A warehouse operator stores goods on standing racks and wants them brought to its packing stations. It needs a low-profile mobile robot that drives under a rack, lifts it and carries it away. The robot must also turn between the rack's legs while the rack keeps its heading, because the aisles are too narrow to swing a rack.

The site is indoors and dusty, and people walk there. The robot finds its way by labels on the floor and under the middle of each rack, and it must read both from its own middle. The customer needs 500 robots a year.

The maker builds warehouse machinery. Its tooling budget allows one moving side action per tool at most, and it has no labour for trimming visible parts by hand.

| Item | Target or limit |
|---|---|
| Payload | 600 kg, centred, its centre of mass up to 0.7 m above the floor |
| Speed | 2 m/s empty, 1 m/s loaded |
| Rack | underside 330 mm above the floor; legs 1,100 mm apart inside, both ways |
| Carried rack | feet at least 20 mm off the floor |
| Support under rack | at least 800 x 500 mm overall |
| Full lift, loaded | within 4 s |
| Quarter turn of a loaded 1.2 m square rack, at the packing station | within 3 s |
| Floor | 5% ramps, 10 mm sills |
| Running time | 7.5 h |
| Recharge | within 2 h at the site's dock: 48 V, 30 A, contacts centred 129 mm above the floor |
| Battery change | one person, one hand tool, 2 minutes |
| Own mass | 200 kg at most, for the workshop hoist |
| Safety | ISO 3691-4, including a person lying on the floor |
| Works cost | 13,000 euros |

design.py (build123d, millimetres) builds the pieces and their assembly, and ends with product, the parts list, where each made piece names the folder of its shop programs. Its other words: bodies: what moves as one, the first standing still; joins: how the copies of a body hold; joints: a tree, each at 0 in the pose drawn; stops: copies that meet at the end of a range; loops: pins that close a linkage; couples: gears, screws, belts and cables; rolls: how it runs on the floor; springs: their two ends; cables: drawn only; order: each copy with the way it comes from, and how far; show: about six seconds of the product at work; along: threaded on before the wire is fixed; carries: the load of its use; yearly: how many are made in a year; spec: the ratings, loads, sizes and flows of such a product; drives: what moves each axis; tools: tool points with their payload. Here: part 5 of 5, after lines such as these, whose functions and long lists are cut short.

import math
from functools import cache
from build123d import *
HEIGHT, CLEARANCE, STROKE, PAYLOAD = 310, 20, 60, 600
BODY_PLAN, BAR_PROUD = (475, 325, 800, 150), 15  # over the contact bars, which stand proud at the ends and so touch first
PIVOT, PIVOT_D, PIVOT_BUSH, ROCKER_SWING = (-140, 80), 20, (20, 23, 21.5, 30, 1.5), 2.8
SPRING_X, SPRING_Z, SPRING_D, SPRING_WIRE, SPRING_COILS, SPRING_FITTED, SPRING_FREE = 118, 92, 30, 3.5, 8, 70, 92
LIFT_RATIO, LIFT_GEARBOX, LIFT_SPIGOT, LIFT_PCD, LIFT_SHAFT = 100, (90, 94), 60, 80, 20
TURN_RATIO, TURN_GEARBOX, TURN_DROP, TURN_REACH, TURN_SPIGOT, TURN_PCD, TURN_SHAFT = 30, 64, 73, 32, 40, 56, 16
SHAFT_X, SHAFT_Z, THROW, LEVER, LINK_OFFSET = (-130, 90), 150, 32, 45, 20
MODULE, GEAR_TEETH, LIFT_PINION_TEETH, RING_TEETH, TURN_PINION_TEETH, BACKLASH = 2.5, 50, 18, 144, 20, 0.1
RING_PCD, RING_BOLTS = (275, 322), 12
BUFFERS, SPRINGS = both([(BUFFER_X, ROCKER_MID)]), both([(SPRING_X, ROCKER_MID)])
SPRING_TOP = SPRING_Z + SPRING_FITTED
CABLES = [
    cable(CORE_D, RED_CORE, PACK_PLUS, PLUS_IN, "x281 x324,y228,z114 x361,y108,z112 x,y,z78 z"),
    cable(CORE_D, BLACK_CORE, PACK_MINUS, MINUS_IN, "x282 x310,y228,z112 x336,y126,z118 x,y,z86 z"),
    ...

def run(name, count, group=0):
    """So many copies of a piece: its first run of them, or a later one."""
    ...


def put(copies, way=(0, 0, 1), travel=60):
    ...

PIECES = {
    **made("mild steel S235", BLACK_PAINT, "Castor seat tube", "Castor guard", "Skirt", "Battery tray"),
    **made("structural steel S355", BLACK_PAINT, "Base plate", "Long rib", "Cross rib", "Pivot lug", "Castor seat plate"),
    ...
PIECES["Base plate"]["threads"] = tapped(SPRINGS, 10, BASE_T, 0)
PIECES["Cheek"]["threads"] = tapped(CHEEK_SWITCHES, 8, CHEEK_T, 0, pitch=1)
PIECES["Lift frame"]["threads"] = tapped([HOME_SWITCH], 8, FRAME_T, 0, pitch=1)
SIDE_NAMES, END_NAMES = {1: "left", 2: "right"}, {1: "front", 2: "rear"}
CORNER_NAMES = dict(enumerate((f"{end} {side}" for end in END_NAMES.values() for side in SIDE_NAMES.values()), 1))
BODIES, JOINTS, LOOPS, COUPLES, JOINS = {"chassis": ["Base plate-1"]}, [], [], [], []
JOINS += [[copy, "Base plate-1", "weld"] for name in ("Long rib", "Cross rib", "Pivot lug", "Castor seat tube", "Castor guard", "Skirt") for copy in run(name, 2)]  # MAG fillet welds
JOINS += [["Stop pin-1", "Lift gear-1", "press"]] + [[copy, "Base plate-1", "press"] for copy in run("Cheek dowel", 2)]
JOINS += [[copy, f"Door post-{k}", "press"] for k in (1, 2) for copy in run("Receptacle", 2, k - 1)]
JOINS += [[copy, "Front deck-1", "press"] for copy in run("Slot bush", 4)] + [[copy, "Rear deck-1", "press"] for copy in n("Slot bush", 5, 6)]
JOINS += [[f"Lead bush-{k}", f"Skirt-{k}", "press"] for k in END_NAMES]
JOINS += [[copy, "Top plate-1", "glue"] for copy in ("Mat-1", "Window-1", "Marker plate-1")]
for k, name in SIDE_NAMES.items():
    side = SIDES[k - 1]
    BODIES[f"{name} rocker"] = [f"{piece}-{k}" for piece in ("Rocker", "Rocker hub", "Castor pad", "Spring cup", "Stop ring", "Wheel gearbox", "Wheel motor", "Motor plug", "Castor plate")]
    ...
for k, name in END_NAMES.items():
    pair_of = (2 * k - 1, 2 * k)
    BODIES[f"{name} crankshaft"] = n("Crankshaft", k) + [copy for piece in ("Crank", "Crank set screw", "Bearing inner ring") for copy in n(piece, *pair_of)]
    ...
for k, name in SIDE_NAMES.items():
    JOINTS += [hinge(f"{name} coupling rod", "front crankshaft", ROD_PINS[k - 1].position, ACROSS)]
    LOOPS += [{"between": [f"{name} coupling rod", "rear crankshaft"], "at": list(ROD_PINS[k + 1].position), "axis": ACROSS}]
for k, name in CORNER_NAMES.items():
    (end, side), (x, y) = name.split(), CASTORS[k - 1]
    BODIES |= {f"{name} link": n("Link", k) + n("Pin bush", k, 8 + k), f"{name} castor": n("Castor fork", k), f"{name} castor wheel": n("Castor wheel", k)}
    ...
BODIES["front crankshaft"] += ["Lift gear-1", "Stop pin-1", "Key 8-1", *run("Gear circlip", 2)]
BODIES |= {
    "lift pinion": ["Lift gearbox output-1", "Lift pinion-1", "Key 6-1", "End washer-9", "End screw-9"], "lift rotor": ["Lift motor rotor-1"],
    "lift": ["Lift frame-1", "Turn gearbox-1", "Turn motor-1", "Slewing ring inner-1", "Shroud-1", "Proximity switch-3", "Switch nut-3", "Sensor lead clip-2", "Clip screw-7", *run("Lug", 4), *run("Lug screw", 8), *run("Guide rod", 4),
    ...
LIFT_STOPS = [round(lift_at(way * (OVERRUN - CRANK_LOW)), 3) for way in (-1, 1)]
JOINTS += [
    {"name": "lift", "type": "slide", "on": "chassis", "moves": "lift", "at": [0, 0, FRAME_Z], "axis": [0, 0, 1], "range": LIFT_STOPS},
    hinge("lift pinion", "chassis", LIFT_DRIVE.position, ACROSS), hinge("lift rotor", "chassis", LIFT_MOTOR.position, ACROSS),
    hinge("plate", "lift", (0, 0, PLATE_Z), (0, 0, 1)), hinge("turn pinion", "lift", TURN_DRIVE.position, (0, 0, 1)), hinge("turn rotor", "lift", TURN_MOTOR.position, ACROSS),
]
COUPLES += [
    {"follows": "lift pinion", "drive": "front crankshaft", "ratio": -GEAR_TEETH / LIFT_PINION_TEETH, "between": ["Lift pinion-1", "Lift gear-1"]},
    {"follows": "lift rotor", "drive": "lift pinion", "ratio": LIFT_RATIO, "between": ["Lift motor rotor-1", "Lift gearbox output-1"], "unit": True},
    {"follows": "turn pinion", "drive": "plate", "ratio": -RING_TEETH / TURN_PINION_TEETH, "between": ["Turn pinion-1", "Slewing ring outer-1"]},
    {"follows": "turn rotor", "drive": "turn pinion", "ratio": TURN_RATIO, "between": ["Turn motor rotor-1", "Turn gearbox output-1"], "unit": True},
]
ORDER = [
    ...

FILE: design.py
    put("@load plate"), put(run("Plate screw", RING_BOLTS)),  # to hoist the robot, the centre disc comes off and four DIN 580 M8 eyes go into the plate
]

SERVO_RPM, SERVO_60_NM, EFFICIENCY = 3000, 1.27, 0.8
LIFT_GEARING, TURN_GEARING = LIFT_RATIO * GEAR_TEETH / LIFT_PINION_TEETH, TURN_RATIO * RING_TEETH / TURN_PINION_TEETH
LIFT_FORCE = round(SERVO_60_NM * LIFT_GEARING * EFFICIENCY / THROW * 1000, -2)  # at mid stroke, where it is least

product = {
    "name": "Latent lifting warehouse robot, 600 kg",
    "yearly": 500,
    "pieces": PIECES,
    "bodies": BODIES,
    "joins": JOINS,
    "joints": JOINTS,
    "loops": LOOPS,
    "couples": COUPLES,
    "stops": [*[{"joint": "lift", "at": height, "between": ["Stop pin-1", "Motor plate-1"]} for height in LIFT_STOPS],
              *[{"joint": f"{name} rocker", "at": ROCKER_SWING, "between": [f"Stop ring-{k}", f"Spring seat-{k}"]} for k, name in SIDE_NAMES.items()],
              *[{"joint": f"{name} rocker", "at": -ROCKER_SWING, "between": [f"Rocker-{k}", f"Buffer-{k}"]} for k, name in SIDE_NAMES.items()]],
    "springs": [{"copy": f"Spring-{k}", "from": [f"{name} rocker", [*SPRINGS[k - 1], SPRING_Z]], "to": ["chassis", [*SPRINGS[k - 1], SPRING_TOP]]} for k, name in SIDE_NAMES.items()],
    "drives": [  # the peaks of lift and plate are their drives' current limits; the wheels' peak is for sills and turning on the spot, and ramps are held to 1 m/s2
        *[{"joint": f"{name} wheel", "by": [f"Wheel motor-{k}", f"Wheel motor rotor-{k}"], "rated": 36, "peak": 119, "speed": 191 * 6, "brake": True} for k, name in SIDE_NAMES.items()],
        {"joint": "lift", "by": ["Lift motor-1", "Lift motor rotor-1"], "rated": LIFT_FORCE, "peak": round(1.3 * LIFT_FORCE, -2), "speed": 25, "brake": True},
        {"joint": "plate", "by": ["Turn motor-1", "Turn motor rotor-1"], "rated": 150, "peak": 240, "speed": round(SERVO_RPM * 6 / TURN_GEARING), "brake": True},
    ],
    "tools": [{"on": "Mat-1", "at": [0, 0, HEIGHT], "payload_kg": PAYLOAD}],
    "carries": [{"on": ["Mat-1"], "newtons": round(PAYLOAD * 9.81)}],
    "rolls": {"along": [-1, 0, 0], "wheels": [[f"{name} wheel", f"Tyre-{k}"] for k, name in SIDE_NAMES.items()] + [[f"{name} castor wheel", f"Castor wheel-{k}"] for k, name in CORNER_NAMES.items()]},
    "cables": CABLES,
    "order": ORDER,
    "show": [{"light": True, "seconds": 0.3}, {"move": {"roll": 600}, "seconds": 1.5}, {"move": {"lift": STROKE}, "seconds": 2.4}, {"move": {"plate": 90}, "seconds": 1.2},
             {"move": {"roll": 0, "plate": 180}, "seconds": 1.5}, {"move": {"lift": 0}, "seconds": 2.4}],
    "spec": {"size": [2 * BODY_PLAN[0], 2 * BODY_PLAN[1], HEIGHT], "grams": 177000, "volts": 48, "watts": 190, "run_hours": 7.5},
}
